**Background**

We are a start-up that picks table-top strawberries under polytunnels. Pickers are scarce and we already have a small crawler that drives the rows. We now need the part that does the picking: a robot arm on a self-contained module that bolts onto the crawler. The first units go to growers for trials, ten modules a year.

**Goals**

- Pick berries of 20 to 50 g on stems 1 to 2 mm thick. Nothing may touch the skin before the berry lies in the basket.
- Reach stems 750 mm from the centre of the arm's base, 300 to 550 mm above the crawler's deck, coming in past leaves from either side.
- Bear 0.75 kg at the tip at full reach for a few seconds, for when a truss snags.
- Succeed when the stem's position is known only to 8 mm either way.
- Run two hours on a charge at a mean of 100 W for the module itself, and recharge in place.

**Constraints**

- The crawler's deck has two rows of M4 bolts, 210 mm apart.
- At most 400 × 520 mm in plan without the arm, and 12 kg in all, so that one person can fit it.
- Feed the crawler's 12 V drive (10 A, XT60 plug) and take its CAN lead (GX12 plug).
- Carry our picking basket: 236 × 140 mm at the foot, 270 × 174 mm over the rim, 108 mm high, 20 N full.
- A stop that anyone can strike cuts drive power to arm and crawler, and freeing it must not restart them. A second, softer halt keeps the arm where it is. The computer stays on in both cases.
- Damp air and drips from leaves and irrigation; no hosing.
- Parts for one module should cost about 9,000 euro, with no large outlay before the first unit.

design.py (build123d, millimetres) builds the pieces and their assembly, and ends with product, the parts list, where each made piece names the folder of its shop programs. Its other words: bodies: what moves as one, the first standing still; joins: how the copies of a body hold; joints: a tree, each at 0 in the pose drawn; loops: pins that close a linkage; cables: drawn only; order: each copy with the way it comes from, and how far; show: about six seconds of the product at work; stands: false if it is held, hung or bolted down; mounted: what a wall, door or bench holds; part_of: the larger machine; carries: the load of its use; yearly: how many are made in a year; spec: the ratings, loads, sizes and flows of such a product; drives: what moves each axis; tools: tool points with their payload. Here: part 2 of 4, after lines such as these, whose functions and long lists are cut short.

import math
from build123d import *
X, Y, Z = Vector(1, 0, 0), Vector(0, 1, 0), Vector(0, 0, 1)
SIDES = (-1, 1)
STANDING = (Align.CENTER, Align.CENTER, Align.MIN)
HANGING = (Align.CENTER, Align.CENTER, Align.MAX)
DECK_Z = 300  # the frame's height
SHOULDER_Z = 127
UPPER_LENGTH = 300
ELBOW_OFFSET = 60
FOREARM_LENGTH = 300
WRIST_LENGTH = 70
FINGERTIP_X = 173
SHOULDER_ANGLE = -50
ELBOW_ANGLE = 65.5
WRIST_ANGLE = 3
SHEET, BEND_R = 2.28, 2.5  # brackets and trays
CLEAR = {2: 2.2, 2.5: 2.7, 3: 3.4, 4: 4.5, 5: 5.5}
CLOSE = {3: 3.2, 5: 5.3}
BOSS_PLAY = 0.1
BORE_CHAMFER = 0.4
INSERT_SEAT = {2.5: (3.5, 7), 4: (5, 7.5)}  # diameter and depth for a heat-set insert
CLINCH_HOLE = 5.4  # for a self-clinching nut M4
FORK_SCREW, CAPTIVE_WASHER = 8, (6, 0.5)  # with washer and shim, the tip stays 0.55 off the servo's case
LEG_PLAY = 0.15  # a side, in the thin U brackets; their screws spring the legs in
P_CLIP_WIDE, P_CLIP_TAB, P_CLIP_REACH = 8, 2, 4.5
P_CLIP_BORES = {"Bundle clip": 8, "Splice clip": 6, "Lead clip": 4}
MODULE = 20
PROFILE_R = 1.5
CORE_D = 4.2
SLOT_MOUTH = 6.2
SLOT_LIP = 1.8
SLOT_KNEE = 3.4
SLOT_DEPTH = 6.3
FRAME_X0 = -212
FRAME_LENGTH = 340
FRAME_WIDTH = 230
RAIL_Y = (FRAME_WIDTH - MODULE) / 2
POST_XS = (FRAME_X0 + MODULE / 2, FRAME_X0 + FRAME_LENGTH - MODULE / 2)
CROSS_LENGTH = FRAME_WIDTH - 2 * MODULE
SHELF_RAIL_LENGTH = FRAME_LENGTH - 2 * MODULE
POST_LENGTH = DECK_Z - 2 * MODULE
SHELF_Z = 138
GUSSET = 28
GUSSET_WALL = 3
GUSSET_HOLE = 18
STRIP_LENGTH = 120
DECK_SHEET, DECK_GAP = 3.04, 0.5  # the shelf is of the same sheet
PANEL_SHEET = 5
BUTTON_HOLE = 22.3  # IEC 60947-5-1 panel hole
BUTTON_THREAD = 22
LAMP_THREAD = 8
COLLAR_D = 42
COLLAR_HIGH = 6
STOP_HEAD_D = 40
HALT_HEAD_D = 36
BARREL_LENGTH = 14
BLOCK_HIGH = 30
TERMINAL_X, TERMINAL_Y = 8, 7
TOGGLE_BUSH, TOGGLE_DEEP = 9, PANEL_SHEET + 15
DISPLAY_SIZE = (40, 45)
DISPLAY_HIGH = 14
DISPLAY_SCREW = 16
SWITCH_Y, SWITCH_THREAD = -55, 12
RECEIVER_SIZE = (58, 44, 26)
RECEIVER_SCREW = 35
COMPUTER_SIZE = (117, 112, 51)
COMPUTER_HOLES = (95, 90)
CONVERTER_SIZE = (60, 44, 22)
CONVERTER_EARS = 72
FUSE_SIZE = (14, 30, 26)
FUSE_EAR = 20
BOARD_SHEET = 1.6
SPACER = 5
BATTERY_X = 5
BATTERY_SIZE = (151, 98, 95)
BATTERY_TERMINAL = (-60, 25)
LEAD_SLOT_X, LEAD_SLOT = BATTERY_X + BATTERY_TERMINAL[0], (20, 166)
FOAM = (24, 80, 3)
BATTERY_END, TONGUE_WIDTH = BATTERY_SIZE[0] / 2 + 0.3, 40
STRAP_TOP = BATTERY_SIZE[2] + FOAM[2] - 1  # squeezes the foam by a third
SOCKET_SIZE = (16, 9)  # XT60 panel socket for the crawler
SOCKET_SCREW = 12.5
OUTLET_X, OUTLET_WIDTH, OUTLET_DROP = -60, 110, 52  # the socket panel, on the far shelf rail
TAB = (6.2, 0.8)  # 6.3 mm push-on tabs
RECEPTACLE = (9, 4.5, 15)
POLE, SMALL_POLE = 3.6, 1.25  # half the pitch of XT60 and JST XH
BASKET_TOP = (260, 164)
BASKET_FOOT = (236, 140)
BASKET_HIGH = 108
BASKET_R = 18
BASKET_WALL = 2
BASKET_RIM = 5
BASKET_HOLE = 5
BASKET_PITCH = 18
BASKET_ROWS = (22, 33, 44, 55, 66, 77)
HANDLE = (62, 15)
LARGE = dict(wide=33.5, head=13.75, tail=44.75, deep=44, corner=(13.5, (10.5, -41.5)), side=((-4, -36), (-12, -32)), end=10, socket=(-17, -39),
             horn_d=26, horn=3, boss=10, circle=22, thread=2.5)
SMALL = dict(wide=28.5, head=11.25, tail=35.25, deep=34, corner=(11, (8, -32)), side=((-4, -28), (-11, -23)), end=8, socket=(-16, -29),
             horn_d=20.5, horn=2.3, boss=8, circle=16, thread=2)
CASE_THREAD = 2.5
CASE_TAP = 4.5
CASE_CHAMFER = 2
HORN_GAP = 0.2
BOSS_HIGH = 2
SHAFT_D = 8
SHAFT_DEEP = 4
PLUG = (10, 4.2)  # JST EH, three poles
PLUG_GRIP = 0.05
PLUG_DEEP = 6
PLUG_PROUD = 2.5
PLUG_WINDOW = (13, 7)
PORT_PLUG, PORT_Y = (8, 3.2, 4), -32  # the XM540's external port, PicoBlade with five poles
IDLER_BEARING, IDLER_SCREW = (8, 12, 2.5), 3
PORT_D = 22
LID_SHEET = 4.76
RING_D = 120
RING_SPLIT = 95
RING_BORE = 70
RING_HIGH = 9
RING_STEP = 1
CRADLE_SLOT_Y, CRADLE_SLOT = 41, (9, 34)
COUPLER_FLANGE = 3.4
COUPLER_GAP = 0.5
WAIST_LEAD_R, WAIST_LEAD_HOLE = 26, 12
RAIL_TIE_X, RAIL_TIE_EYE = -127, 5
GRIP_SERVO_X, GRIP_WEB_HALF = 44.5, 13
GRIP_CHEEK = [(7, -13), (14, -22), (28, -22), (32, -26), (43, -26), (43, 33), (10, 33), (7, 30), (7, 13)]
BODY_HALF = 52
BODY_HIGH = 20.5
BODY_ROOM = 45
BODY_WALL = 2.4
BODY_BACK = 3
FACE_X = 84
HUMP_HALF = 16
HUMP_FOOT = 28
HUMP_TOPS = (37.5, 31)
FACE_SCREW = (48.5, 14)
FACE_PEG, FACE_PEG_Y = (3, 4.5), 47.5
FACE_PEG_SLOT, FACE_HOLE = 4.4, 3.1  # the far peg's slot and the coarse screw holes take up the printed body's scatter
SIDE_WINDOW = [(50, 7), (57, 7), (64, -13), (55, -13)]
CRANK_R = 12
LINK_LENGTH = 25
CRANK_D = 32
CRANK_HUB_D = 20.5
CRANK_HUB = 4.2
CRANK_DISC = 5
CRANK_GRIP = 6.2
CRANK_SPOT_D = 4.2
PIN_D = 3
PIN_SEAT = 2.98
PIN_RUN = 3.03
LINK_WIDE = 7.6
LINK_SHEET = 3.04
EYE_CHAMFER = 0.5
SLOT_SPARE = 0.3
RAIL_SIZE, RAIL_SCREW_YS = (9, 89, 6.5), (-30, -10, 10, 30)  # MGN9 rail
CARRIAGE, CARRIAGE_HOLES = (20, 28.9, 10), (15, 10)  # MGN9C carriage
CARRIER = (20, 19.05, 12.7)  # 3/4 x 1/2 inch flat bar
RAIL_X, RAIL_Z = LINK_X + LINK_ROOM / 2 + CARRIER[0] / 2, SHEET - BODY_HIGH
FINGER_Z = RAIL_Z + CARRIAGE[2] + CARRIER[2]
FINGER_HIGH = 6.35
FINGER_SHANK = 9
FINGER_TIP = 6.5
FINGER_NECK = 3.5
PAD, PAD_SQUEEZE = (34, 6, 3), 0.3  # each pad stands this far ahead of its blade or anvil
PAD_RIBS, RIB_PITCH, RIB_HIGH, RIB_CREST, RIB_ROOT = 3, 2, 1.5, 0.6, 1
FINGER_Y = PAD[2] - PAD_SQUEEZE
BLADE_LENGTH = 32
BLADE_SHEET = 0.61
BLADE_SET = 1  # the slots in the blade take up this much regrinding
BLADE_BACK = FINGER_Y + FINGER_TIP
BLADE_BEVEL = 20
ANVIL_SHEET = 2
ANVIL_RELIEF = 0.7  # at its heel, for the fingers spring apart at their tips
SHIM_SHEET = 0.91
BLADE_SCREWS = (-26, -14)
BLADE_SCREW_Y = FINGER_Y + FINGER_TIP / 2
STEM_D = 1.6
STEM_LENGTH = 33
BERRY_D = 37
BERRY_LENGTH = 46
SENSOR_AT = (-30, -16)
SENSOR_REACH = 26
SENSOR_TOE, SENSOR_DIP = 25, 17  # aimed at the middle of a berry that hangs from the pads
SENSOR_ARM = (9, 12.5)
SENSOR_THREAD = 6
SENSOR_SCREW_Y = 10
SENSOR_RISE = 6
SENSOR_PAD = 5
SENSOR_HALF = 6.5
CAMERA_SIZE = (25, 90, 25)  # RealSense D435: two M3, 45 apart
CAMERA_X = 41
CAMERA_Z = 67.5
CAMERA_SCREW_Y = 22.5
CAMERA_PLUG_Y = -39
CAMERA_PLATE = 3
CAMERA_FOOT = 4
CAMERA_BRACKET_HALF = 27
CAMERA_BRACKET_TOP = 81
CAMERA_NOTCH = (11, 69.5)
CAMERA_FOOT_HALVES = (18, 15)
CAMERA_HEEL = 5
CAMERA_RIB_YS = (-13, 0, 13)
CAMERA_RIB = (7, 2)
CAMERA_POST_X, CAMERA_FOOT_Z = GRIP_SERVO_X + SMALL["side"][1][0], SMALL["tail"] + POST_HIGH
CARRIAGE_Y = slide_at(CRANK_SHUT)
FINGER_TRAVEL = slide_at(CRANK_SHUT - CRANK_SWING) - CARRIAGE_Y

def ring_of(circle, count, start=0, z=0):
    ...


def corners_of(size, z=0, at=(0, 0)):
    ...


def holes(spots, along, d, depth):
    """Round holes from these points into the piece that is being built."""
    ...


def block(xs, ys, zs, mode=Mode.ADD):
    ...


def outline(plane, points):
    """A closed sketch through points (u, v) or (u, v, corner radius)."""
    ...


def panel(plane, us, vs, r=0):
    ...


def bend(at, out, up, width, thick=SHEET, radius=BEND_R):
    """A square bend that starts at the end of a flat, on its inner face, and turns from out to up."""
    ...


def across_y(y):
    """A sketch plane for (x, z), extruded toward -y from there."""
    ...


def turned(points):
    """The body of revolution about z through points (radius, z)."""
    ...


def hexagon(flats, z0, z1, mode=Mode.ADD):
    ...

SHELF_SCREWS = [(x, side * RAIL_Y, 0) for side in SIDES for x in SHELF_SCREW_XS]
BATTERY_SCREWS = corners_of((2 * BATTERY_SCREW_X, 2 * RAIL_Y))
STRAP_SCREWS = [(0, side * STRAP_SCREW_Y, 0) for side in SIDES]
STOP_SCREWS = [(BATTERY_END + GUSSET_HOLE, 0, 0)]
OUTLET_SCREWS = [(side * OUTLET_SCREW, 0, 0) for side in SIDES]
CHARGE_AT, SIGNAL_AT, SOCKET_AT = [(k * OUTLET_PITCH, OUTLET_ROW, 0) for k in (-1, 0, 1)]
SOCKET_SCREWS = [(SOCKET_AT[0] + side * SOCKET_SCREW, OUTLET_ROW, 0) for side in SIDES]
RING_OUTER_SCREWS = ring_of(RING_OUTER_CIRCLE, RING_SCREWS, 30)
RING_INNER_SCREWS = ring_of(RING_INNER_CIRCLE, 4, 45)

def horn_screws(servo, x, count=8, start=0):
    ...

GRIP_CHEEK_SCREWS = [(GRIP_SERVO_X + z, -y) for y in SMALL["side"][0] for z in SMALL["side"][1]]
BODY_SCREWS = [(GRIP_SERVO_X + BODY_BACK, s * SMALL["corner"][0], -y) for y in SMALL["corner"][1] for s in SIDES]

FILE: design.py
FACE_SCREWS = [(FACE_X, a * FACE_SCREW[0], b * FACE_SCREW[1]) for a in SIDES for b in SIDES]
SENSOR_SCREWS = [(FACE_X, SENSOR_AT[0] + s * SENSOR_SCREW_Y, SENSOR_AT[1] + SENSOR_RISE) for s in SIDES]
FLOOR_X = RAIL_X - RAIL_SIZE[0] + 1
GRIP_HALF = SMALL["wide"] / 2 + LEG_PLAY
FACE_PEGS = [(FACE_X - SHEET, s * FACE_PEG_Y, 0) for s in SIDES]
GUIDE_HOLES = [(GRIP_SERVO_X, s * (CARRIAGE_Y + FINGER_TRAVEL + SLOT_SPARE), 0) for s in SIDES]


def make_gripper_bracket():
    """From the wrist roll horn to both sides of the gripper servo."""
    half = GRIP_HALF
    plug_x, plug_z = GRIP_SERVO_X + SMALL["socket"][1], -SMALL["socket"][0]
    with BuildPart() as part:
        block((0, SHEET), (BEND_R - half, half - BEND_R), (-GRIP_WEB_HALF, GRIP_WEB_HALF))
        for s in SIDES:
            face = s * half + SHEET * (s > 0)
            bend((SHEET, s * (half - BEND_R), 0), Y * s, X, 2 * GRIP_WEB_HALF)
            extrude(outline(across_y(face), [(SHEET + BEND_R, GRIP_WEB_HALF), (SHEET + BEND_R, -GRIP_WEB_HALF), *[(*p, 1.5) for p in GRIP_CHEEK]]), SHEET)
            extrude(panel(across_y(face), (plug_x - PLUG_WINDOW[1] / 2, plug_x + PLUG_WINDOW[1] / 2), (plug_z - PLUG_WINDOW[0] / 2, plug_z + PLUG_WINDOW[0] / 2), 1.2), SHEET, mode=Mode.SUBTRACT)
            holes([(x, face, z) for x, z in GRIP_CHEEK_SCREWS], -Y, CLEAR[2.5], SHEET)
        holes([(0, 0, 0)], X, SMALL["boss"] + 0.2, SHEET)
        holes(horn_screws(SMALL, 0), X, CLEAR[2], SHEET)
    return part.part


def make_gripper_body():
    """Houses crank, links and carriages; the face plate closes its front and underside, and is on its two pegs before the carriers' pins reach the links.
    For that step the fingers stand at the ends of their slot, and a 3 mm guide pin through each hole in the back holds a link's eye in line, in view of the side window."""
    front, inside = FACE_X - SHEET, BODY_HIGH - BODY_WALL

    def hump(x, top, wall=0):
        return outline(Plane.YZ.offset(x), [(wall - HUMP_FOOT, inside - wall), (HUMP_FOOT - wall, inside - wall), (HUMP_HALF - wall / 2, top - wall, 4), (wall / 2 - HUMP_HALF, top - wall, 4)])

    with BuildPart() as part:
        extrude(panel(Plane.YZ.offset(GRIP_SERVO_X), (-BODY_HALF, BODY_HALF), (-BODY_HIGH, BODY_HIGH), 4), front - GRIP_SERVO_X)
        chamfer(part.faces().sort_by(Axis.X)[0].edges(), 1.5)
        loft([hump(GRIP_SERVO_X, HUMP_TOPS[0]), hump(front, HUMP_TOPS[1])])
        extrude(panel(Plane.YZ.offset(GRIP_SERVO_X + BODY_BACK), (-BODY_ROOM, BODY_ROOM), (-inside - 0.2, inside), 1), front, mode=Mode.SUBTRACT)
        loft([hump(GRIP_SERVO_X + BODY_BACK, HUMP_TOPS[0] - 0.6, BODY_WALL), hump(front - BODY_WALL, HUMP_TOPS[1] + 0.4, BODY_WALL)], mode=Mode.SUBTRACT)
        block((FLOOR_X - 0.4, front), (-BODY_ROOM, BODY_ROOM), (-BODY_HIGH, 0), Mode.SUBTRACT)
        holes([(GRIP_SERVO_X, 0, 0)], X, CRANK_HUB_D + 1.5, BODY_BACK)
        holes(BODY_SCREWS, -X, CLEAR[2.5] + 0.1, BODY_BACK)
        holes([p for p in BODY_SCREWS if p[2] > 0], X, 5.4, front)  # for the key
        holes([(front, y, z) for _, y, z in FACE_SCREWS], -X, *INSERT_SEAT[2.5])
        holes(GUIDE_HOLES, X, PIN_D + 0.1, BODY_BACK)
        extrude(outline(across_y(0), [(*p, 2) for p in SIDE_WINDOW]), BODY_HALF, both=True, mode=Mode.SUBTRACT)
        with Locations(*[Location(Plane(peg, z_dir=X)) for peg in FACE_PEGS]):
            Cylinder(FACE_PEG[0] / 2, FACE_PEG[1], align=STANDING)
        chamfer(part.edges().group_by(Axis.X)[-1], 0.5)
    return part.part


def make_face_plate():
    """The gripper's bright front. Its foot carries the ball rail."""
    knee, foot, back = RAIL_Z + BEND_R, BODY_ROOM - SHEET - 0.3, FACE_X - SHEET
    half = [(foot, knee), (foot, knee + SHEET), (foot + SHEET, knee + SHEET), (foot + SHEET, -BODY_HIGH), (BODY_HALF, -BODY_HIGH, 4), (BODY_HALF, BODY_HIGH, 4)]
    neck = FINGER_NECK - math.sqrt(FINGER_NECK ** 2 - (FINGER_ROOT[1] + FINGER_NECK - back) ** 2)  # the finger's fillet, where it enters the slot
    reach = FINGER_Y + FINGER_SHANK + neck + FINGER_TRAVEL + SLOT_SPARE
    with BuildPart() as part:
        extrude(outline(Plane.YZ.offset(back), half + [(-p[0], *p[1:]) for p in reversed(half)]), SHEET)
        bend((back, 0, knee), -Z, -X, 2 * foot)
        extrude(outline(Plane.XY.offset(-BODY_HIGH), [(back - BEND_R, -foot), (back - BEND_R, foot), (FLOOR_X, foot, 2), (FLOOR_X, -foot, 2)]), SHEET)
        extrude(panel(Plane.YZ.offset(back), (-reach, reach), (FINGER_Z - 0.8, FINGER_Z + FINGER_HIGH + 0.8), 0.8), SHEET, mode=Mode.SUBTRACT)
        holes(FACE_SCREWS, -X, FACE_HOLE, SHEET)
        holes(SENSOR_SCREWS, -X, 2, SHEET)
        holes(FACE_PEGS[:1], X, CLOSE[3], SHEET)
        with BuildSketch(Plane(FACE_PEGS[1], x_dir=Y, z_dir=X)):
            SlotOverall(FACE_PEG_SLOT, CLOSE[3])
        extrude(amount=SHEET, mode=Mode.SUBTRACT)
        holes([(RAIL_X, y, RAIL_Z) for y in RAIL_SCREW_YS], -Z, CLEAR[3], SHEET)
    return part.part


CRANK_PINS = [(s * CRANK_R, 0, CRANK_HUB + CRANK_DISC) for s in SIDES]


def make_crank():
    bore, top = (SMALL["boss"] + BOSS_PLAY) / 2, CRANK_HUB + CRANK_DISC
    with BuildPart() as part:
        turned([(bore + BORE_CHAMFER, 0), (CRANK_HUB_D / 2, 0), (CRANK_HUB_D / 2, CRANK_HUB, 0.4), (CRANK_D / 2, CRANK_HUB), (CRANK_D / 2, top), (bore, top), (bore, BORE_CHAMFER)])
        holes(ring_of(SMALL["circle"], 4, 45), Z, CLEAR[2], top)
        holes(ring_of(SMALL["circle"], 4, 45, top), -Z, CRANK_SPOT_D, top - CRANK_GRIP)
        holes(CRANK_PINS, -Z, PIN_SEAT, top)
    return part.part


def make_link():
    with BuildPart() as part:
        with BuildSketch():
            with Locations((LINK_LENGTH / 2, 0)):
                SlotCenterToCenter(LINK_LENGTH, LINK_WIDE)
        extrude(amount=LINK_SHEET)
        holes([(0, 0, 0), (LINK_LENGTH, 0, 0)], Z, PIN_RUN, LINK_SHEET)
        chamfer(part.edges().filter_by(GeomType.CIRCLE).group_by(SortBy.RADIUS)[0], EYE_CHAMFER)
    return part.part


CARRIER_PIN = (-CARRIER[0] / 2, 0, -RAIL_Z - CARRIAGE[2])


def make_finger_carrier():
    """Between carriage and finger; the link's pin stands in its back."""
    with BuildPart() as part:
        Box(*CARRIER, align=STANDING)
        holes(corners_of(CARRIAGE_HOLES), Z, CLOSE[3], CARRIER[2])
        holes([CARRIER_PIN], X, PIN_SEAT, CARRIER[0])
    return part.part


FINGER_ROOT = (RAIL_X - CARRIER[0] / 2, RAIL_X + CARRIER[0] / 2 + 0.8)
FINGER_SCREWS = corners_of(CARRIAGE_HOLES, at=(RAIL_X, CARRIAGE_Y))
FINGER_BLADE_SCREWS = [(FINGERTIP_X + x, BLADE_SCREW_Y, 0) for x in BLADE_SCREWS]


def finger_plan(plane):
    outer, shank = CARRIAGE_Y + CARRIER[1] / 2, FINGER_Y + FINGER_SHANK
    return outline(plane, [(FINGER_ROOT[0], FINGER_Y, 1), (FINGERTIP_X, FINGER_Y, 0.5), (FINGERTIP_X, FINGER_Y + FINGER_TIP, 4), (FINGERTIP_X - BLADE_LENGTH, FINGER_Y + FINGER_TIP, 30),
                           (FACE_X + 12, shank, 30), (FINGER_ROOT[1], shank, FINGER_NECK), (FINGER_ROOT[1], outer, 2), (FINGER_ROOT[0], outer, 2)])


def make_finger():
    """Both fingers are this piece; the near one is turned over."""
    with BuildPart() as part:
        extrude(finger_plan(Plane.XY), FINGER_HIGH)
        holes(FINGER_SCREWS, Z, CLOSE[3], FINGER_HIGH)
        holes(FINGER_BLADE_SCREWS, Z, 2, FINGER_HIGH)
    return part.part


def pad_section():
    """Ribs that run along the finger, across the stem. The first is flush with one edge, which sets them a quarter pitch off the middle."""
    root, rib = PAD[2] - RIB_HIGH, [(RIB_ROOT / 2, 0), (RIB_CREST / 2, RIB_HIGH), (-RIB_CREST / 2, RIB_HIGH), (-RIB_ROOT / 2, 0)]
    ribs = [((PAD[1] - RIB_ROOT) / 2 - k * RIB_PITCH + u, root + v) for k in range(PAD_RIBS) for u, v in rib]
    return [(-PAD[1] / 2, 0), (PAD[1] / 2, 0), *ribs, (-PAD[1] / 2, root)]


def make_stem_pad():
    """Ribbed EPDM strip of 40 Shore A, longer than the blade. Shut, each pad is dented 0.9 by a 1.2 stem and 1.1 by a 1.6 stem.
    The flush edge is up on the far finger and down on the near one: the ribs of each pad enter the grooves of the other, and press on the stem alone."""
    with BuildPart() as part:
        extrude(outline(Plane.YZ, pad_section()), PAD[0] / 2, both=True)
    return part.part


def make_blade():
    """Lies on the near finger, flat side toward the berry. Its edge lands on the middle of the anvil's face, at y = 0, and is set against it by the slots."""
    land = BLADE_SHEET / math.tan(math.radians(BLADE_BEVEL))
    with BuildPart() as part:
        extrude(outline(Plane.XY, [(-BLADE_LENGTH, 0), (-BLADE_LENGTH, -BLADE_BACK, 1), (0, -BLADE_BACK, 4), (0, 0)]), BLADE_SHEET)
        extrude(outline(Plane.YZ.offset(-BLADE_LENGTH), [(0, 0), (0, BLADE_SHEET), (-land, BLADE_SHEET)]), BLADE_LENGTH, mode=Mode.SUBTRACT)
        with BuildSketch():
            with Locations(*[(x, -BLADE_SCREW_Y - BLADE_SET / 2) for x in BLADE_SCREWS]):
                SlotCenterToCenter(BLADE_SET, CLEAR[2], rotation=90)
        extrude(amount=BLADE_SHEET, mode=Mode.SUBTRACT)
    return part.part


def make_anvil():
    """The cutting board on the far finger. Its face is y = 0 at the tip and falls back toward the heel: the edge lands tip first, and lies flat once the fingers have sprung."""
    with BuildPart() as part:
        extrude(outline(Plane.XY, [(-PAD[0], ANVIL_RELIEF), (-PAD[0], BLADE_BACK, 1), (0, BLADE_BACK, 4), (0, 0)]), ANVIL_SHEET)
        holes([(x, BLADE_SCREW_Y, 0) for x in BLADE_SCREWS], Z, CLEAR[2], ANVIL_SHEET)
    return part.part


def make_blade_shim():
    """Raises the blade's edge to the middle of the anvil."""
    with BuildPart() as part:
        extrude(outline(Plane.XY, [(-BLADE_LENGTH, -FINGER_Y, 0.5), (-BLADE_LENGTH, -BLADE_BACK, 1), (0, -BLADE_BACK, 4), (0, -FINGER_Y, 0.5)]), SHIM_SHEET)
        holes([(x, -BLADE_SCREW_Y, 0) for x in BLADE_SCREWS], Z, CLEAR[2], SHIM_SHEET)
    return part.part


SENSOR_SEAT = Plane(Pos(SENSOR_REACH, 0, 0) * Rot(0, 0, SENSOR_TOE) * Rot(0, SENSOR_DIP, 0) * Location(Plane.YZ))  # z along the beam


def make_sensor_holder():
    """Holds the fruit sensor's barrel under the near finger, turned in and down at the berry; x = 0 is the face plate."""
    low, high, wide, wall, half = SENSOR_RISE - SENSOR_PAD, SENSOR_RISE + SENSOR_PAD, SENSOR_SCREW_Y + SENSOR_PAD - 1, BODY_BACK, SENSOR_HALF
    with BuildPart() as part:
        extrude(panel(Plane.YZ, (-wide, wide), (low, high), 3), wall)
        loft([panel(Plane.YZ.offset(wall), (-half, half), (SENSOR_RISE - 1, high)), panel(SENSOR_SEAT.offset(-wall), (-half, half), SENSOR_ARM)])
        extrude(outline(SENSOR_SEAT, [(-half, -half, 4), (half, -half, 4), (half, SENSOR_ARM[1]), (-half, SENSOR_ARM[1])]), -wall)
        holes([SENSOR_SEAT.origin], -SENSOR_SEAT.z_dir, SENSOR_THREAD + 0.3, wall)
        holes([(0, s * SENSOR_SCREW_Y, SENSOR_RISE) for s in SIDES], X, CLEAR[2] + 0.2, BODY_BACK)
    return part.part


def make_camera_bracket():
    """Stands on two posts on the gripper servo and holds the camera by its back."""
    back, heel, sole = CAMERA_X - CAMERA_PLATE, CAMERA_POST_X - CAMERA_HEEL, CAMERA_FOOT_Z + CAMERA_FOOT
    half = [(CAMERA_BRACKET_HALF, CAMERA_FOOT_Z, 3), (CAMERA_BRACKET_HALF, CAMERA_BRACKET_TOP, 3), (CAMERA_NOTCH[0], CAMERA_BRACKET_TOP, 1), (*CAMERA_NOTCH, 2)]
    front_half, heel_half = CAMERA_FOOT_HALVES
    with BuildPart() as part:
        extrude(outline(Plane.YZ.offset(back), half + [(-p[0], *p[1:]) for p in reversed(half)]), CAMERA_PLATE)
        extrude(outline(Plane.XY.offset(CAMERA_FOOT_Z), [(back, -front_half), (back, front_half), (heel, heel_half, 3), (heel, -heel_half, 3)]), CAMERA_FOOT)
        for y in CAMERA_RIB_YS:
            extrude(outline(across_y(y), [(back, sole), (back - CAMERA_RIB[0], sole), (back, CAMERA_Z)]), CAMERA_RIB[1] / 2, both=True)
        holes([(CAMERA_POST_X, s * SMALL["end"], CAMERA_FOOT_Z) for s in SIDES], Z, CLEAR[2.5] + 0.1, CAMERA_FOOT)
        holes([(back, s * CAMERA_SCREW_Y, CAMERA_Z) for s in SIDES], X, CLEAR[3], CAMERA_PLATE)
    return part.part


# ---- Bought units

def case_holes(servo):
    """The tapped holes of a servo case: (point, direction, thread)."""
    half, (across, alongs), (ys, zs) = servo["wide"] / 2, servo["corner"], servo["side"]
    return ([((s * across, y, z), way, CASE_THREAD) for s in SIDES for y in alongs for z, way in ((0, -Z), (-servo["deep"], Z))]
            + [((s * half, y, z), -X * s, CASE_THREAD) for s in SIDES for y in ys for z in zs]
            + [((s * servo["end"], -servo["tail"], z), Y, CASE_THREAD) for s in SIDES for z in zs]
            + [((0, 0, -servo["deep"]), Z, IDLER_SCREW)])


def servo_case(servo):
    """Front, middle and back case, with a bus socket in each side."""
    half, deep, (socket_y, socket_z) = servo["wide"] / 2, servo["deep"], servo["socket"]
    with BuildPart() as part:
        block((-half, half), (-servo["tail"], servo["head"]), (-deep, 0))
        chamfer(part.edges().filter_by(Axis.Z), CASE_CHAMFER)
        for seam in (servo["side"][1][0] + 4, servo["side"][1][1] + 4):
            with BuildSketch(Plane.XY.offset(seam)):
                with Locations((0, (servo["head"] - servo["tail"]) / 2)):
                    Rectangle(servo["wide"], servo["head"] + servo["tail"])
                    RectangleRounded(servo["wide"] - 0.6, servo["head"] + servo["tail"] - 0.6, 3.4, mode=Mode.SUBTRACT)
            extrude(amount=0.4, mode=Mode.SUBTRACT)
        extrude(panel(Plane.XY, (-7, 7), (5 - servo["tail"], 11 - servo["tail"]), 1), -0.3, mode=Mode.SUBTRACT)  # the label's recess
        holes([(0, 0, 0)], -Z, SHAFT_D + 0.06, SHAFT_DEEP + HORN_GAP)
        for spot, way, thread in case_holes(servo):
            holes([spot], way, thread, CASE_TAP)
        for s in SIDES:
            block((s * half, s * (half - PLUG_DEEP)), (socket_y - PLUG[0] / 2, socket_y + PLUG[0] / 2), (socket_z - PLUG[1] / 2, socket_z + PLUG[1] / 2), Mode.SUBTRACT)
    return part.part


def servo_horn(servo):
    """Output shaft and horn, with the head of the centre screw."""
    top = servo["horn"] + BOSS_HIGH
    with BuildPart() as part:
        turned([(0, -SHAFT_DEEP), (SHAFT_D / 2, -SHAFT_DEEP), (SHAFT_D / 2, HORN_GAP), (servo["horn_d"] / 2, HORN_GAP), (servo["horn_d"] / 2, servo["horn"]), (servo["boss"] / 2, servo["horn"]),
                (servo["boss"] / 2, top - 0.4), (servo["boss"] / 2 - 0.4, top), (3, top), (3, top - 1), (2.5, top - 1), (2.5, top), (0, top)])
        hexagon(2.5, top - 1.5, top, Mode.SUBTRACT)
        holes(ring_of(servo["circle"], 8), Z, servo["thread"], servo["horn"])
    return part.part


def make_large_servo():
    with BuildPart() as part:
        add(servo_case(LARGE))
        with Locations((0, PORT_Y, -LARGE["deep"])):
            Box(*PORT_PLUG, align=STANDING, mode=Mode.SUBTRACT)
    return part.part


def make_small_servo():
    return servo_case(SMALL)


def make_large_horn():
    return servo_horn(LARGE)


def make_small_horn():
    return servo_horn(SMALL)


def make_bus_plug():
    with BuildPart() as part:
        with Locations((0, 0, PLUG_PROUD)):
            Box(PLUG[0] + PLUG_GRIP, PLUG[1] + PLUG_GRIP, PLUG_DEEP + PLUG_PROUD, align=HANGING)
        chamfer(part.edges().filter_by(Axis.Z).group_by(Axis.Y)[0], 0.8)  # its key
    return part.part


def make_port_plug():
    with BuildPart() as part:
        with Locations((0, 0, PLUG_PROUD)):
            Box(PORT_PLUG[0] + PLUG_GRIP, PORT_PLUG[1] + PLUG_GRIP, PORT_PLUG[2] + PLUG_PROUD, align=HANGING)
        chamfer(part.edges().filter_by(Axis.Z).group_by(Axis.Y)[0], 0.6)  # its key
    return part.part


def tube(bore, outside, z0, z1):
    with BuildPart() as part:
        turned([(bore / 2, z0), (outside / 2, z0), (outside / 2, z1), (bore / 2, z1)])
    return part.part


def make_idler_hub():
    bore, _, wide = IDLER_BEARING
    with BuildPart() as part:
        turned([(1.6, 0), (bore / 2 + 0.003, 0), (bore / 2 + 0.003, wide + HORN_GAP), (bore / 2 + 0.7, wide + HORN_GAP), (bore / 2 + 0.7, 4), (1.6, 4)])
    return part.part


def make_idler_inner_ring():
    return tube(IDLER_BEARING[0], 9.9, HORN_GAP, HORN_GAP + IDLER_BEARING[2])


def make_idler_outer_ring():
    return tube(10, IDLER_BEARING[1], HORN_GAP, HORN_GAP + IDLER_BEARING[2])


def make_idler_disc():
    with BuildPart() as part:
        seat, floor = IDLER_BEARING[1] / 2 - 0.003, HORN_GAP + IDLER_BEARING[2]
        turned([(seat, HORN_GAP), (LARGE["horn_d"] / 2, HORN_GAP), (LARGE["horn_d"] / 2, LARGE["horn"]), (seat - 0.5, LARGE["horn"]), (seat - 0.5, floor), (seat, floor)])
        holes(ring_of(LARGE["circle"], 8), Z, LARGE["thread"], LARGE["horn"])
    return part.part


def make_slewing_outer_ring():
    split, race = RING_SPLIT / 2 + 0.05, (RING_HIGH + RING_STEP) / 2
    with BuildPart() as part:
        turned([(split, 0), (RING_D / 2 - 0.5, 0), (RING_D / 2, 0.5), (RING_D / 2, RING_HIGH), (split, RING_HIGH), (split, race + 1.5), (split - 1.5, race), (split, race - 1.5)])
        holes(RING_OUTER_SCREWS, Z, CLEAR[4], RING_HIGH)
        holes([(x, y, RING_HIGH) for x, y, _ in RING_OUTER_SCREWS], -Z, 7.6, RING_HIGH / 2)
    return part.part


def make_slewing_inner_ring():
    split, race, top = RING_SPLIT / 2, (RING_HIGH + RING_STEP) / 2, RING_HIGH + RING_STEP
    with BuildPart() as part:
        turned([(RING_BORE / 2, RING_STEP), (split, RING_STEP), (split, race - 1.5), (split - 1.5, race), (split, race + 1.5), (split, top), (RING_BORE / 2, top)])
        holes(RING_INNER_SCREWS, Z, 4, top)
    return part.part


def make_ball_rail():
    wide, long, high = RAIL_SIZE
    half = [(wide / 2, 0), (wide / 2, 3.6), (wide / 2 - 0.8, 4.4), (wide / 2, 5.2), (wide / 2, high)]
    with BuildPart() as part:
        extrude(outline(Plane.XZ, half + [(-u, v) for u, v in reversed(half)]), long / 2, both=True)
        holes([(0, y, 0) for y in RAIL_SCREW_YS], Z, 3, 5)
    return part.part


def make_carriage():
    wide, long, high = CARRIAGE
    rail = RAIL_SIZE[0] / 2 + 0.03
    half = [(wide / 2, high), (wide / 2, 2), (rail, 2), (rail, 3.6), (rail - 0.8, 4.4), (rail, 5.2), (rail, RAIL_SIZE[2] + 0.1)]
    with BuildPart() as part:
        extrude(outline(Plane.XZ, half + [(-u, v) for u, v in reversed(half)]), long / 2, both=True)
        for s in SIDES:
            block((-wide / 2, wide / 2), (s * CARRIER[1] / 2, s * long / 2), (high - 0.4, high), Mode.SUBTRACT)  # end caps
        holes(corners_of(CARRIAGE_HOLES, high), -Z, 3, 3.6)
    return part.part


def make_camera():
    """Back at x = 0, looking along +x."""
    deep, long, high = CAMERA_SIZE
    with BuildPart() as part:
        with BuildSketch(Plane.YZ):
            SlotOverall(long, high)
        extrude(amount=deep)
        fillet(part.faces().sort_by(Axis.X)[0].edges(), 3)
        with BuildSketch(Plane.YZ.offset(deep)):
            SlotOverall(long - 3, high - 3)
        extrude(amount=-1, mode=Mode.SUBTRACT)
        holes([(0, s * CAMERA_SCREW_Y, 0) for s in SIDES], X, 3, 4)
        extrude(panel(across_y(CAMERA_PLUG_Y), (5, 8.4), (-4.3, 4.3), 1.6), long / 2, mode=Mode.SUBTRACT)  # USB-C
    return part.part


def make_camera_glass():
    with BuildPart() as part:
        with BuildSketch(Plane.YZ.offset(CAMERA_SIZE[0] - 1)):
            SlotOverall(CAMERA_SIZE[1] - 3, CAMERA_SIZE[2] - 3)
        extrude(amount=1)
        holes([(CAMERA_SIZE[0], y, 0) for y in (-32, -17, 12, 33)], -X, 8, 0.5)
    return part.part


def make_camera_plug():
    with BuildPart() as part:
        extrude(panel(across_y(CAMERA_PLUG_Y), (4.98, 8.42), (-4.32, 4.32), 1.6), 6)
        extrude(panel(across_y(-CAMERA_SIZE[1] / 2), (3.2, 10.2), (-6, 6), 2.5), 16)
    return part.part


def make_fruit_sensor():
    with BuildPart() as part:
        turned([(0, -10), (2.2, -10), (2.2, -8), (SENSOR_THREAD / 2, -8), (SENSOR_THREAD / 2, 17), (2, 17), (2, 16.5), (0, 16.5)])
    return part.part


def make_berry():
    """Hangs from the top of its stem, at the origin."""
    r, top = BERRY_D / 2, -STEM_LENGTH
    with BuildPart() as part:
        with BuildSketch(Plane.XZ):
            with BuildLine():
                Spline(*[(u * r, top - v * BERRY_LENGTH) for u, v in ((0, 0), (0.45, 0.02), (0.85, 0.12), (1, 0.33), (0.86, 0.6), (0.55, 0.84), (0.25, 0.97), (0, 1))])
                Line((0, top - BERRY_LENGTH), (0, top))
            make_face()
        revolve(axis=Axis.Z)
        holes([(0, 0, top + 1)], -Z, STEM_D, 5)
    return part.part


def make_berry_stem():
    with BuildPart() as part:
        Cylinder(STEM_D / 2, STEM_LENGTH + 4, align=HANGING)
        with BuildSketch(Plane.XY.offset(0.4 - STEM_LENGTH)):
            Polygon(*[p[:2] for pair in zip(ring_of(20, 7), ring_of(7, 7, 180 / 7)) for p in pair], align=None)
        extrude(amount=1.5)
    return part.part


def make_basket():
    """Perforated, with a raised handle at each end."""
    def tub(wall):
        with BuildSketch(Plane.XY.offset(wall)) as foot:
            RectangleRounded(BASKET_FOOT[0] - 2 * wall, BASKET_FOOT[1] - 2 * wall, BASKET_R - wall)
        with BuildSketch(Plane.XY.offset(BASKET_HIGH)) as top:
            RectangleRounded(BASKET_TOP[0] - 2 * wall, BASKET_TOP[1] - 2 * wall, BASKET_R - wall)
        return [foot.sketch, top.sketch]

    def row(count, k):
        return [(i - (count - k % 2 - 1) / 2) * BASKET_PITCH for i in range(count - k % 2)]

    with BuildPart() as part:
        loft(tub(0))
        with BuildSketch(Plane.XY.offset(BASKET_HIGH)):
            RectangleRounded(BASKET_TOP[0] + 2 * BASKET_RIM, BASKET_TOP[1] + 2 * BASKET_RIM, BASKET_R + BASKET_RIM)
        extrude(amount=-4)
        for s in SIDES:
            crest = [(-48, BASKET_HIGH - 1), (48, BASKET_HIGH - 1), (24, BASKET_HIGH + 9, 30), (-24, BASKET_HIGH + 9, 30)]
            extrude(outline(Plane.YZ.offset(s * (BASKET_TOP[0] + BASKET_RIM - 1) / 2), crest), (BASKET_RIM + 1) / 2, both=True)
        loft(tub(BASKET_WALL), mode=Mode.SUBTRACT)
        with BuildSketch(Plane.XZ):
            with Locations(*[(u, z) for k, z in enumerate(BASKET_ROWS) for u in row(12, k)]):
                Circle(BASKET_HOLE / 2)
        extrude(amount=BASKET_TOP[1], both=True, mode=Mode.SUBTRACT)
        with BuildSketch(Plane.YZ):
            with Locations(*[(u, z) for k, z in enumerate(BASKET_ROWS) for u in row(6, k)]):
                Circle(BASKET_HOLE / 2)
            with Locations((0, BASKET_HIGH - HANDLE[1] + 2)):
                SlotOverall(*HANDLE)
        extrude(amount=BASKET_TOP[0], both=True, mode=Mode.SUBTRACT)
    return part.part


def make_slot_nut():
    """Slides along x; z = 0 is the face of the profile."""
    half = [(2.9, -0.6), (2.9, -SLOT_LIP), (5.2, -SLOT_LIP), (5.2, -SLOT_KNEE), (3.4, -5.2)]
    with BuildPart() as part:
        extrude(outline(Plane.YZ, half + [(-u, v) for u, v in reversed(half)]), 5, both=True)
        holes([(0, 0, 0)], -Z, 4, SLOT_DEPTH)
    return part.part


def make_corner_bracket():
    with BuildPart() as part:
        extrude(outline(Plane.XZ, [(0, 0), (GUSSET, 0), (GUSSET, GUSSET_WALL + 1), (GUSSET_WALL + 1, GUSSET), (0, GUSSET)]), MODULE / 2 - 0.5, both=True)
        block((GUSSET_WALL, GUSSET), (-7, 7), (GUSSET_WALL, GUSSET), Mode.SUBTRACT)
        holes([(GUSSET_HOLE, 0, 0)], Z, CLEAR[4] + 0.5, GUSSET_WALL)
        holes([(0, 0, GUSSET_HOLE)], X, CLEAR[4] + 0.5, GUSSET_WALL)
    return part.part


def make_end_cap():
    with BuildPart() as part:
        with BuildSketch():
            RectangleRounded(MODULE, MODULE, PROFILE_R)
        extrude(amount=3)
        chamfer(part.faces().sort_by(Axis.Z)[-1].edges(), 0.8)
        Cylinder(CORE_D / 2 + 0.02, 6, align=HANGING)  # a ribbed peg
    return part.part


def make_slot_strip():
    half = [(4, 0.8, 0.5), (4, 0), (SLOT_MOUTH / 2 - 0.05, 0), (SLOT_MOUTH / 2 - 0.05, -SLOT_LIP), (SLOT_MOUTH / 2 + 0.35, -SLOT_LIP), (2.5, -3.4), (2.1, -3.4), (2.1, 0)]
    with BuildPart() as part:
        extrude(outline(Plane.YZ, half + [(-p[0], *p[1:]) for p in reversed(half)]), STRIP_LENGTH / 2, both=True)
    return part.part


def lead_bush(hole, grip, skirt=0):
    """Slit nylon, snapped into a hole from z = 0 down; its barb catches under the sheet."""
    outside, bore, barb, end = hole / 2 - 0.03, hole / 2 - 0.7, hole / 2 + 0.35, -grip - 1.2 - skirt
    with BuildPart() as part:
        turned([(bore, end), (outside - 0.2, end), (barb, -grip - 0.2), (barb, -grip), (outside, -grip), (outside, 0), (outside + 0.5, 0), (outside + 0.5, 1), (bore, 1, 0.5)])
        block((0, hole), (-0.3, 0.3), (end, 1), Mode.SUBTRACT)
    return part.part


def make_lid_bush():
    return lead_bush(WAIST_LEAD_HOLE, LID_SHEET, COUPLER_FLANGE - COUPLER_GAP)


def make_deck_bush():
    return lead_bush(PORT_D, DECK_SHEET)


def edging(slot, grip):
    """Lines a slot that runs along y, from z = 0 down."""
    wide, long = slot
    with BuildPart() as part:
        for lap, depth in ((0, -grip), (3, 1)):
            with BuildSketch():
                SlotOverall(long + lap, wide + lap, rotation=90)
                SlotOverall(long - 1.6, wide - 1.6, rotation=90, mode=Mode.SUBTRACT)
            extrude(amount=depth)
    return part.part


def make_shelf_edging():
    return edging(LEAD_SLOT, DECK_SHEET)


def make_cradle_edging():
    return edging(CRADLE_SLOT, SHEET)


def make_cable_tie():
    with BuildPart() as part:
        with BuildSketch():
            RectangleRounded(MODULE + 2, 2 * MODULE + 2, PROFILE_R + 1)
            with Locations((-MODULE / 2 - 1, 12), (4, -MODULE - 1)):
                Rectangle(6, 6)
            RectangleRounded(MODULE, 2 * MODULE, PROFILE_R, mode=Mode.SUBTRACT)
        extrude(amount=1.8, both=True)
    return part.part


RAIL_EYE_AT = (0, -MODULE / 2 - 1.5 - RAIL_TIE_EYE / 2, 5)

def make_rail_tie():
    """Goes round the top rail, which runs along x. The camera lead slides in its eye, off the rail's edges."""
    with BuildPart() as part:
        with BuildSketch(Plane.YZ):
            RectangleRounded(MODULE + 2, MODULE + 2, PROFILE_R + 1)
            with Locations((0, -MODULE / 2 - 1)):
                Rectangle(6, 6)
            RectangleRounded(MODULE, MODULE, PROFILE_R, mode=Mode.SUBTRACT)
        extrude(amount=1.8, both=True)
        with Locations(RAIL_EYE_AT):
            Cylinder(RAIL_TIE_EYE / 2 + 1, 3.6)
            Cylinder(RAIL_TIE_EYE / 2, 3.6, mode=Mode.SUBTRACT)
    return part.part


def clip_eye(bore):
    """The middle of a P-clip's loop, from its screw hole."""
    return (0, P_CLIP_REACH + bore / 2, bore / 2 + 1)


def make_p_clip(bore):
    """Its screw draws it tight on leads that run along x."""
    _, y, z = clip_eye(bore)
    with BuildPart() as part:
        with BuildSketch(Plane.YZ):
            with Locations((-P_CLIP_WIDE / 2, 0)):
                Rectangle(y + P_CLIP_WIDE / 2 + 1, P_CLIP_TAB, align=(Align.MIN, Align.MIN))
            with Locations((y, z)):
                Circle(bore / 2 + 0.9)
                Circle(bore / 2, mode=Mode.SUBTRACT)
        extrude(amount=P_CLIP_WIDE / 2, both=True)
        holes([(0, 0, 0)], Z, CLOSE[3], P_CLIP_TAB)
    return part.part


def make_receptacle():
    """Sleeves a push-on tab from its root, at z = 0."""
    with BuildPart() as part:
        with BuildSketch():
            RectangleRounded(*RECEPTACLE[:2], 1.5)
        extrude(amount=RECEPTACLE[2])
        Box(TAB[0] - PLUG_GRIP, TAB[1] - PLUG_GRIP, 9, align=STANDING, mode=Mode.SUBTRACT)
    return part.part


ROUND_SOCKET_DEEP = 12


def make_round_socket(d):
    """z = 0 is the outside of the panel; the plug's ring screws onto the collar."""
    with BuildPart() as part:
        turned([(0, -ROUND_SOCKET_DEEP), (d / 2, -ROUND_SOCKET_DEEP), (d / 2, 0), (d / 2 + 1.5, 0), (d / 2 + 1.5, 2), (d / 2, 2), (d / 2, 7), (d / 2 - 1.5, 7), (d / 2 - 1.5, -2), (0, -2)])
    return part.part


def button_barrel(seat):
    """A 22 mm operator; z = 0 is the face of the panel, and its bezel begins at seat."""
    with BuildPart() as part:
        turned([(0, -BARREL_LENGTH), (BUTTON_THREAD / 2, -BARREL_LENGTH), (BUTTON_THREAD / 2, seat), (14.5, seat), (14.5, seat + 5, 1), (8, seat + 5), (8, seat), (0, seat)])
    return part.part


def make_stop_button():
    return button_barrel(COLLAR_HIGH)


def make_halt_button():
    return button_barrel(0)


def make_stop_head():
    top = COLLAR_HIGH + 29
    with BuildPart() as part:
        turned([(0, COLLAR_HIGH), (8, COLLAR_HIGH), (8, COLLAR_HIGH + 9), (15.5, COLLAR_HIGH + 9), (15.5, COLLAR_HIGH + 2), (17, COLLAR_HIGH + 2), (17.5, top - 14, 4),
                (STOP_HEAD_D / 2, top - 11, 2), (STOP_HEAD_D / 2, top, 2.5), (0, top)])
    return part.part


def make_halt_head():
    with BuildPart() as part:
        turned([(0, 0), (8, 0), (8, 13), (HALT_HEAD_D / 2, 13, 1), (HALT_HEAD_D / 2, 19, 3), (9, 22, 20), (0, 22)])
    return part.part


def make_stop_collar():
    with BuildPart() as part:
        turned([(BUTTON_HOLE / 2, 0), (COLLAR_D / 2, 0), (COLLAR_D / 2, COLLAR_HIGH, 2), (BUTTON_HOLE / 2, COLLAR_HIGH)])
    return part.part


def make_contact_block():
    """Holds the operator from below; z = 0 is the underside of the panel."""
    with BuildPart() as part:
        Cylinder(15, 7, align=HANGING)
        extrude(panel(Plane.XY.offset(-7), (-15, 15), (-15, 15), 3), 7 - BLOCK_HIGH)
        holes([(0, 0, 0)], -Z, BUTTON_THREAD, BARREL_LENGTH)
        with Locations(*corners_of((2 * TERMINAL_X, 2 * TERMINAL_Y), -BLOCK_HIGH)):
            Box(4.8, 0.8, 6, align=HANGING)
    return part.part


def make_lamp():
    with BuildPart() as part:
        turned([(0, -18), (LAMP_THREAD / 2, -18), (LAMP_THREAD / 2, 0), (5.5, 0), (5.5, 2), (4.5, 2), (4.5, 8, 4), (0, 8)])
    return part.part


def make_display():
    with BuildPart() as part:
        with BuildSketch():
            RectangleRounded(*DISPLAY_SIZE, 2)
        extrude(amount=DISPLAY_HIGH)
        extrude(panel(Plane.XY.offset(DISPLAY_HIGH), (2 - DISPLAY_SIZE[0] / 2, DISPLAY_SIZE[0] / 2 - 2), (2 - DISPLAY_SIZE[1] / 2, DISPLAY_SIZE[1] / 2 - 2), 1), -0.5, mode=Mode.SUBTRACT)
        holes([(0, s * DISPLAY_SCREW, 0) for s in SIDES], Z, 3, 6)
    return part.part


SWITCH_TABS = [(0, s * 10, -18) for s in SIDES]


def make_main_switch():
    """z = 0 is the underside of the tray."""
    with BuildPart() as part:
        block((-9, 9), (-15, 15), (-18, 0))
        turned([(0, 0), (SWITCH_THREAD / 2, 0), (SWITCH_THREAD / 2, 11), (2, 11), (3.2, 30, 2.5), (0, 30)])
        with Locations(*SWITCH_TABS):
            Box(*TAB, 8, align=HANGING)
    return part.part


def make_receiver():
    """In a clear case with two ears; y = 0 is the side of the rail."""
    wide, deep, high = RECEIVER_SIZE
    with BuildPart() as part:
        extrude(panel(Plane.XY.offset(MODULE / 2 - high), (-wide / 2, wide / 2), (0, deep), 3), high)
        extrude(panel(across_y(3), (-RECEIVER_SCREW - 6, RECEIVER_SCREW + 6), (-6, 6), 3), 3)
        extrude(panel(Plane.XY.offset(MODULE / 2), (3 - wide / 2, wide / 2 - 3), (3, deep - 3), 2), -0.6, mode=Mode.SUBTRACT)
        holes([(s * RECEIVER_SCREW, 0, 0) for s in SIDES], Y, CLEAR[4], 3)
    return part.part


COMPUTER_PORTS = dict(supply=(-44, 16), camera=(-22, 16), hub=(0, 16), receiver=(22, 16), crawler=(39, 16), inputs=(11, 7))


def make_computer():
    long, wide, high = COMPUTER_SIZE
    with BuildPart() as part:
        with BuildSketch():
            RectangleRounded(long, wide, 10)
        extrude(amount=high)
        fillet(part.faces().sort_by(Axis.Z)[-1].edges(), 2)
        holes(corners_of(COMPUTER_HOLES), Z, 3, 6)
        for y, z in COMPUTER_PORTS.values():
            block((-long / 2, 1 - long / 2), (y - 6.5, y + 6.5), (z - 3, z + 3), Mode.SUBTRACT)
        for y in range(-36, 37, 12):
            block((-long / 2, 2 - long / 2), (y - 4, y + 4), (30, 42), Mode.SUBTRACT)  # vents
    return part.part


def make_converter():
    long, wide, high = CONVERTER_SIZE
    with BuildPart() as part:
        Box(long, wide, high, align=STANDING)
        extrude(panel(Plane.XY, (-CONVERTER_EARS / 2 - 5, CONVERTER_EARS / 2 + 5), (-6, 6), 3), 2)
        for x in range(-24, 25, 8):
            block((x - 2.5, x + 2.5), (-wide / 2, wide / 2), (high - 5, high), Mode.SUBTRACT)  # fins
        holes([(s * CONVERTER_EARS / 2, 0, 0) for s in SIDES], Z, CLEAR[3], 2)
    return part.part


def make_fuse_holder():
    """A blade fuse under a cap; both leads enter on the +x side."""
    wide, long, high = FUSE_SIZE
    with BuildPart() as part:
        extrude(panel(Plane.XY, (-wide / 2, wide / 2), (-long / 2, long / 2), 2), high - 10)
        extrude(panel(Plane.XY, (1 - wide / 2, wide / 2 - 1), (2 - long / 2, long / 2 - 2), 2), high)
        extrude(panel(Plane.XY, (-5, 5), (0, FUSE_EAR + 5), 3), 2)
        holes([(0, FUSE_EAR, 0)], Z, CLEAR[3], 2)
    return part.part


BATTERY_TABS = [(BATTERY_TERMINAL[0], s * BATTERY_TERMINAL[1], BATTERY_SIZE[2]) for s in SIDES]


def make_battery():
    with BuildPart() as part:
        Box(*BATTERY_SIZE, align=STANDING)
        fillet(part.edges(), 3)
        with Locations(*BATTERY_TABS):
            Box(*TAB, 7, align=STANDING)
    return part.part


def make_battery_pad():
    with BuildPart() as part:
        Box(*FOAM, align=STANDING)
    return part.part


def make_crawler_socket():
    with BuildPart() as part:
        extrude(panel(Plane.XY.offset(-12), (-SOCKET_SIZE[0] / 2, SOCKET_SIZE[0] / 2), (-SOCKET_SIZE[1] / 2, SOCKET_SIZE[1] / 2), 1.5), 18)
        extrude(panel(Plane.XY, (-SOCKET_SCREW - 4, SOCKET_SCREW + 4), (-6, 6), 4), 2.5)
        holes([(s * POLE, 0, -12) for s in SIDES], Z, 4, 8)
        holes([(s * SOCKET_SCREW, 0, 0) for s in SIDES], Z, CLEAR[2.5], 2.5)
    return part.part


# ---- Fasteners: head diameter, head height and key across flats, by standard and thread

HEADS = {"ISO4762": {2: (3.8, 2, 1.5), 2.5: (4.5, 2.5, 2), 3: (5.5, 3, 2.5), 4: (7, 4, 3), 5: (8.5, 5, 4)},
         "ISO7380": {2.5: (4.7, 1.4, 1.5), 3: (5.7, 1.65, 2), 4: (7.6, 2.2, 2.5), 5: (9.5, 2.75, 3)},
         "ISO10642": {2.5: (5.6, 1.55, 1.5), 4: (9, 2.48, 2.5)}}


def make_screw(standard, d, length):
    wide, high, key = HEADS[standard][d]
    shank = [(0, -length), (0.38 * d, -length), (d / 2, 0.12 * d - length)]
    head = {"ISO4762": [(d / 2, 0), (wide / 2, 0), (wide / 2, 0.9 * high), (0.45 * wide, high), (0, high)],
            "ISO7380": [(d / 2, 0), (wide / 2, 0), (wide / 2, 0.15 * high), (0.38 * wide, 0.7 * high, 0.25 * wide), (0.2 * wide, high), (0, high)],
            "ISO10642": [(d / 2, -high), (wide / 2, 0), (0, 0)]}[standard]
    top = head[-1][1]
    with BuildPart() as part:
        turned(shank + head)
        hexagon(key, top - 0.55 * high, top, Mode.SUBTRACT)
    return part.part


def make_fork_screw():
    """A cap screw with its washer; z = 0 is the washer's underside."""
    wide, thick = CAPTIVE_WASHER
    with BuildPart() as part:
        add(Pos(0, 0, thick) * make_screw("ISO4762", 2.5, FORK_SCREW))
        Cylinder(wide / 2, thick, align=STANDING)
    return part.part


def make_nut(d, flats, high, collar=0):
    """With a collar it is a nylon-insert nut."""
    with BuildPart() as part:
        hexagon(flats, 0, high)
        if collar:
            Cylinder(0.45 * flats, high + collar, align=STANDING)
        holes([(0, 0, 0)], Z, d, high + collar)
    return part.part


def make_clinch_nut():
    with BuildPart() as part:
        turned([(2, -0.9), (CLINCH_HOLE / 2, -0.9), (CLINCH_HOLE / 2, 0), (3.95, 0), (3.95, 2), (2, 2)])
    return part.part


def make_spacer(d, high, stud):
    """Hexagon spacer, stud below z = 0 and a tapped hole above."""
    with BuildPart() as part:
        hexagon(d + 2, 0, high)
        Cylinder(d / 2, stud, align=HANGING)
        holes([(0, 0, high)], -Z, d, min(high - 0.6, 6))
    return part.part


def make_insert(d, length):
    return tube(d, d + 1, -length, 0)


def make_dowel(d, length):
    with BuildPart() as part:
        Cylinder(d / 2, length, align=STANDING)
        chamfer(part.edges().filter_by(GeomType.CIRCLE), 0.1 * d)
    return part.part


def make_toggle():
    with BuildPart() as part:
        block((-6.5, 6.5), (-4, 4), (-PANEL_SHEET - 10, -PANEL_SHEET))
        block((-5, 5), (-0.4, 0.4), (-TOGGLE_DEEP, -PANEL_SHEET - 10))
        turned([(0, -PANEL_SHEET), (3, -PANEL_SHEET), (3, TOGGLE_BUSH - PANEL_SHEET), (1.35, TOGGLE_BUSH - PANEL_SHEET), (1.65, 13.5, 1.4), (0, 13.5)])
    return part.part


# ---- Where each copy stands, written in the order of assembly
# The arm's screws are all set with medium thread lock. The panel's go in dry, for it crazes acrylic.

WORLD = Location()
BASE = Pos(0, 0, DECK_Z)
UPPER = BASE * Pos(0, 0, SHOULDER_Z) * Rot(0, SHOULDER_ANGLE, 0)  # z along the beam
FORE = UPPER * Pos(ELBOW_OFFSET, 0, UPPER_LENGTH) * Rot(0, ELBOW_ANGLE, 0)  # x along the beam
WRIST = FORE * Pos(FOREARM_LENGTH, 0, 0) * Rot(0, WRIST_ANGLE, 0)
HAND = WRIST * Pos(WRIST_LENGTH, 0, 0)
SPOTS, BODIES, JOINS, ORDER = {}, {}, [], []


def point(frame, p):
    return [round(v, 4) for v in (frame * Pos(*p)).position]


def toward(frame, v):
    return [round(c, 6) for c in ((frame * Pos(*v)).position - frame.position).normalized()]


def spot(frame, at, z=Z, x=None):
    return frame * Location(Plane(at, x_dir=x, z_dir=z))


def place(piece, body, *spots):
    """Notes where copies of a piece stand and what they move with; gives their names."""
    known = SPOTS.setdefault(piece, [])
    names = [f"{piece}-{len(known) + k + 1}" for k in range(len(spots))]
    known.extend(spots)
    BODIES.setdefault(body, []).extend(names)
    return names


def put(steps, names, frame=None, way=Z, travel=60):
    steps.append({"put": names, "from": toward(frame, way), "travel": travel} if frame else {"put": names})
    return names


def put_group(steps, name, group, frame, way, travel):
    steps.append({"group": name, "steps": group})
    put(steps, ["@" + name], frame, way, travel)


def screw_in(steps, piece, body, frame, points, out, travel=25):
    """Screws, inserts or spacers whose heads look along out."""
    return put(steps, place(piece, body, *[spot(frame, p, out) for p in points]), frame, out, travel)


def slot_nuts(body, frame, points, out, along):
    return place("Slot nut", body, *[spot(frame, p, out, along) for p in points])


def join(names, other, how):
    JOINS.extend([name, other[0], how] for name in names)
    return names


def shifted(points, by):
    return [tuple(Vector(p) + Vector(by)) for p in points]


def servo(name, size, body, frame, at, out, head, moves, horn_frame):
    """A servo's case on one body and its horn on the next; gives the case's place and both names."""
    case = spot(frame, at, out, head.cross(out))
    horn = Location(Plane(case.position, x_dir=toward(*horn_frame), z_dir=toward(frame, out)))
    kind = "Large" if size is LARGE else "Small"
    SERVOS[name] = (size, body, case, place(f"{kind} servo", body, case) + place(f"{kind} servo horn", moves, horn))
    return case, SERVOS[name][3]


def case_screws(steps, name):
    """The two bright screws at the tail of a large servo's front."""
    size, body, case, _ = SERVOS[name]
    screw_in(steps, "Servo case screw", body, case, [(s * size["corner"][0], size["corner"][1][1], 0) for s in SIDES], Z)


def plug_in(name, frame, way):
    """A bus plug in the socket that looks that way; gives the body that it moves with, and the plug's place."""
    size, body, case, names = SERVOS[name]
    side = round(Vector(toward(case, X)).dot(Vector(toward(frame, way))))
    at = spot(case, (side * size["wide"] / 2, *size["socket"]), X * side, Y)
    PLUGS.append((join(place("Bus plug", body, at), names, "press"), at))
    return body, at


def p_clip(steps, piece, body, frame, at, out, side, screw="Clip screw"):
    """A P-clip on the tapped hole at this point, with its loop toward side; gives the place of the loop's middle, x along the leads."""
    seat = spot(frame, at, out, side.cross(out))
    put(steps, place(piece, body, seat), seat, Z, 15)
    screw_in(steps, screw, body, seat, [(0, 0, P_CLIP_TAB)], Z)
    return seat * Pos(*clip_eye(P_CLIP_BORES[piece]))


SERVOS, PLUGS = {}, []
LOW, SHELF_RAIL_Z, HIGH = MODULE / 2, SHELF_Z - MODULE / 2, DECK_Z - MODULE / 2
INNER_XS = (POST_XS[0] + MODULE / 2, POST_XS[1] - MODULE / 2)
RAIL_YS = (-RAIL_Y, RAIL_Y)


def long_rails(z):
    return place("Long rail", "frame", *[spot(WORLD, (FRAME_X0, y, z), X, Y) for y in RAIL_YS])


def blind_joints(group, rail, length):
    """A button screw in each end of a rail; their heads slide into the slots of the rails that it meets."""
    for z, out in ((-SLOT_LIP, -Z), (length + SLOT_LIP, Z)):
        screw_in(group, "Frame screw", "frame", rail, [(0, 0, z)], out)


def cross_rail(x, z, nuts=()):
    group, at = [], spot(WORLD, (x, -CROSS_LENGTH / 2, z), Y, X)
    put(group, place("Cross rail", "frame", at))
    for points, out in nuts:
        put(group, slot_nuts("frame", WORLD, points, out, Y), WORLD, Y, CROSS_LENGTH)
    blind_joints(group, at, CROSS_LENGTH)
    return group


def gusset_holes(z, up):
    """Where the corner brackets at this level are screwed to the rails, and to the left and right posts."""
    return ([(x - s * GUSSET_HOLE, y, z) for s, x in zip(SIDES, INNER_XS) for y in RAIL_YS], [[(x, y, z + up * GUSSET_HOLE) for y in RAIL_YS] for x in INNER_XS])


def gussets(z, up):
    on_rails, on_posts = gusset_holes(z, up)
    for s, x, points in zip(SIDES, INNER_XS, on_posts):
        put(ORDER, place("Corner bracket", "frame", *[spot(WORLD, (x, y, z), Z * up, X * -s) for y in RAIL_YS]), WORLD, (-s, 0, up), 40)
        screw_in(ORDER, "Slot screw", "frame", WORLD, shifted(points, X * -s * GUSSET_WALL), X * -s)
    screw_in(ORDER, "Slot screw", "frame", WORLD, shifted(on_rails, Z * up * GUSSET_WALL), Z * up)


def post_nuts(z, up):
    put(ORDER, [n for s, points in zip(SIDES, gusset_holes(z, up)[1]) for n in slot_nuts("frame", WORLD, points, X * -s, Z)], WORLD, Z, POST_LENGTH)


def board_on_spacers(steps, piece, frame, pattern):
    screw_in(steps, "Board spacer", "frame", frame, corners_of(pattern), Z)
    put(steps, place(piece, "frame", frame * Pos(0, 0, SPACER)), frame, Z, 30)
    screw_in(steps, "Board screw", "frame", frame, corners_of(pattern, SPACER + BOARD_SHEET), Z)
    return frame * Pos(0, 0, SPACER + BOARD_SHEET)


# The frame's foot, with the battery lowest
BATTERY_TRAY = Pos(BATTERY_X, 0, MODULE)
FOOT_RAILS = put(ORDER, long_rails(LOW))
put(ORDER, slot_nuts("frame", BATTERY_TRAY, BATTERY_SCREWS, Z, X) + slot_nuts("frame", WORLD, gusset_holes(MODULE, 1)[0], Z, X), WORLD, X, FRAME_LENGTH)
for s, x in zip(SIDES, POST_XS):
    put_group(ORDER, f"foot cross rail {s + 2}", cross_rail(x, LOW), WORLD, X * s, 40)
put(ORDER, place("Post", "frame", *[Pos(x, y, MODULE) for x in POST_XS for y in RAIL_YS]), WORLD, Z, 40)
post_nuts(MODULE, 1)
gussets(MODULE, 1)
group, BATTERY = [], BATTERY_TRAY * Pos(0, 0, SHEET)
BATTERY_TRAY_COPY = put(group, place("Battery tray", "frame", BATTERY_TRAY))
join(screw_in(group, "Clinch nut", "frame", BATTERY_TRAY, STRAP_SCREWS + STOP_SCREWS, -Z), BATTERY_TRAY_COPY, "press")
put_group(ORDER, "battery tray", group, WORLD, Z, DECK_Z)
screw_in(ORDER, "Slot screw", "frame", BATTERY_TRAY, shifted(BATTERY_SCREWS, Z * SHEET), Z)
BATTERY_COPY = put(ORDER, place("Battery", "frame", BATTERY), WORLD, X, FRAME_LENGTH)
join(screw_in(ORDER, "Receptacle", "frame", BATTERY, BATTERY_TABS, Z), BATTERY_COPY, "press")
put(ORDER, place("Corner bracket", "frame", BATTERY * Pos(BATTERY_END, 0, 0)), WORLD, X)
group = []
STRAP = put(group, place("Battery strap", "frame", BATTERY))
put(group, join(place("Battery pad", "frame", BATTERY * Pos(0, 0, STRAP_TOP - FOAM[2])), STRAP, "glue"), WORLD, -Z, 110)
put_group(ORDER, "strap", group, WORLD, Z, DECK_Z)
screw_in(ORDER, "Slot screw", "frame", BATTERY, shifted(STRAP_SCREWS, Z * SHEET) + shifted(STOP_SCREWS, Z * GUSSET_WALL), Z)

# The shelf with computer, converter and power board
SHELF, OUTLETS = Pos(0, 0, SHELF_Z), spot(WORLD, (OUTLET_X, FRAME_WIDTH / 2, SHELF_RAIL_Z), Y, -X)
for s in SIDES:
    group, at = [], spot(WORLD, (INNER_XS[0], s * RAIL_Y, SHELF_RAIL_Z), X, Y)
    put(group, place("Shelf rail", "frame", at))
    put(group, slot_nuts("frame", SHELF, [p for p in SHELF_SCREWS if p[1] * s > 0], Z, X) + slot_nuts("frame", OUTLETS, OUTLET_SCREWS * (s > 0), Z, X), WORLD, X, SHELF_RAIL_LENGTH)
    blind_joints(group, at, SHELF_RAIL_LENGTH)
    put_group(ORDER, f"shelf rail {s + 2}", group, WORLD, Z, DECK_Z - SHELF_Z)
group, SOCKET = [], spot(OUTLETS, SOCKET_AT, -Z, X)
put(group, place("Socket panel", "frame", OUTLETS))
put(group, place("Crawler socket", "frame", SOCKET), OUTLETS, -Z)
screw_in(group, "Face screw", "frame", OUTLETS, shifted(SOCKET_SCREWS, -Z * 2.5), -Z)
screw_in(group, "Socket nut", "frame", OUTLETS, shifted(SOCKET_SCREWS, Z * SHEET), Z)
for name, at in (("Signal", SIGNAL_AT), ("Charge", CHARGE_AT)):
    screw_in(group, f"{name} socket", "frame", OUTLETS, shifted([at], Z * SHEET), Z)
    screw_in(group, f"{name} socket nut", "frame", OUTLETS, [at], -Z)
put_group(ORDER, "socket panel", group, OUTLETS, Z, 40)
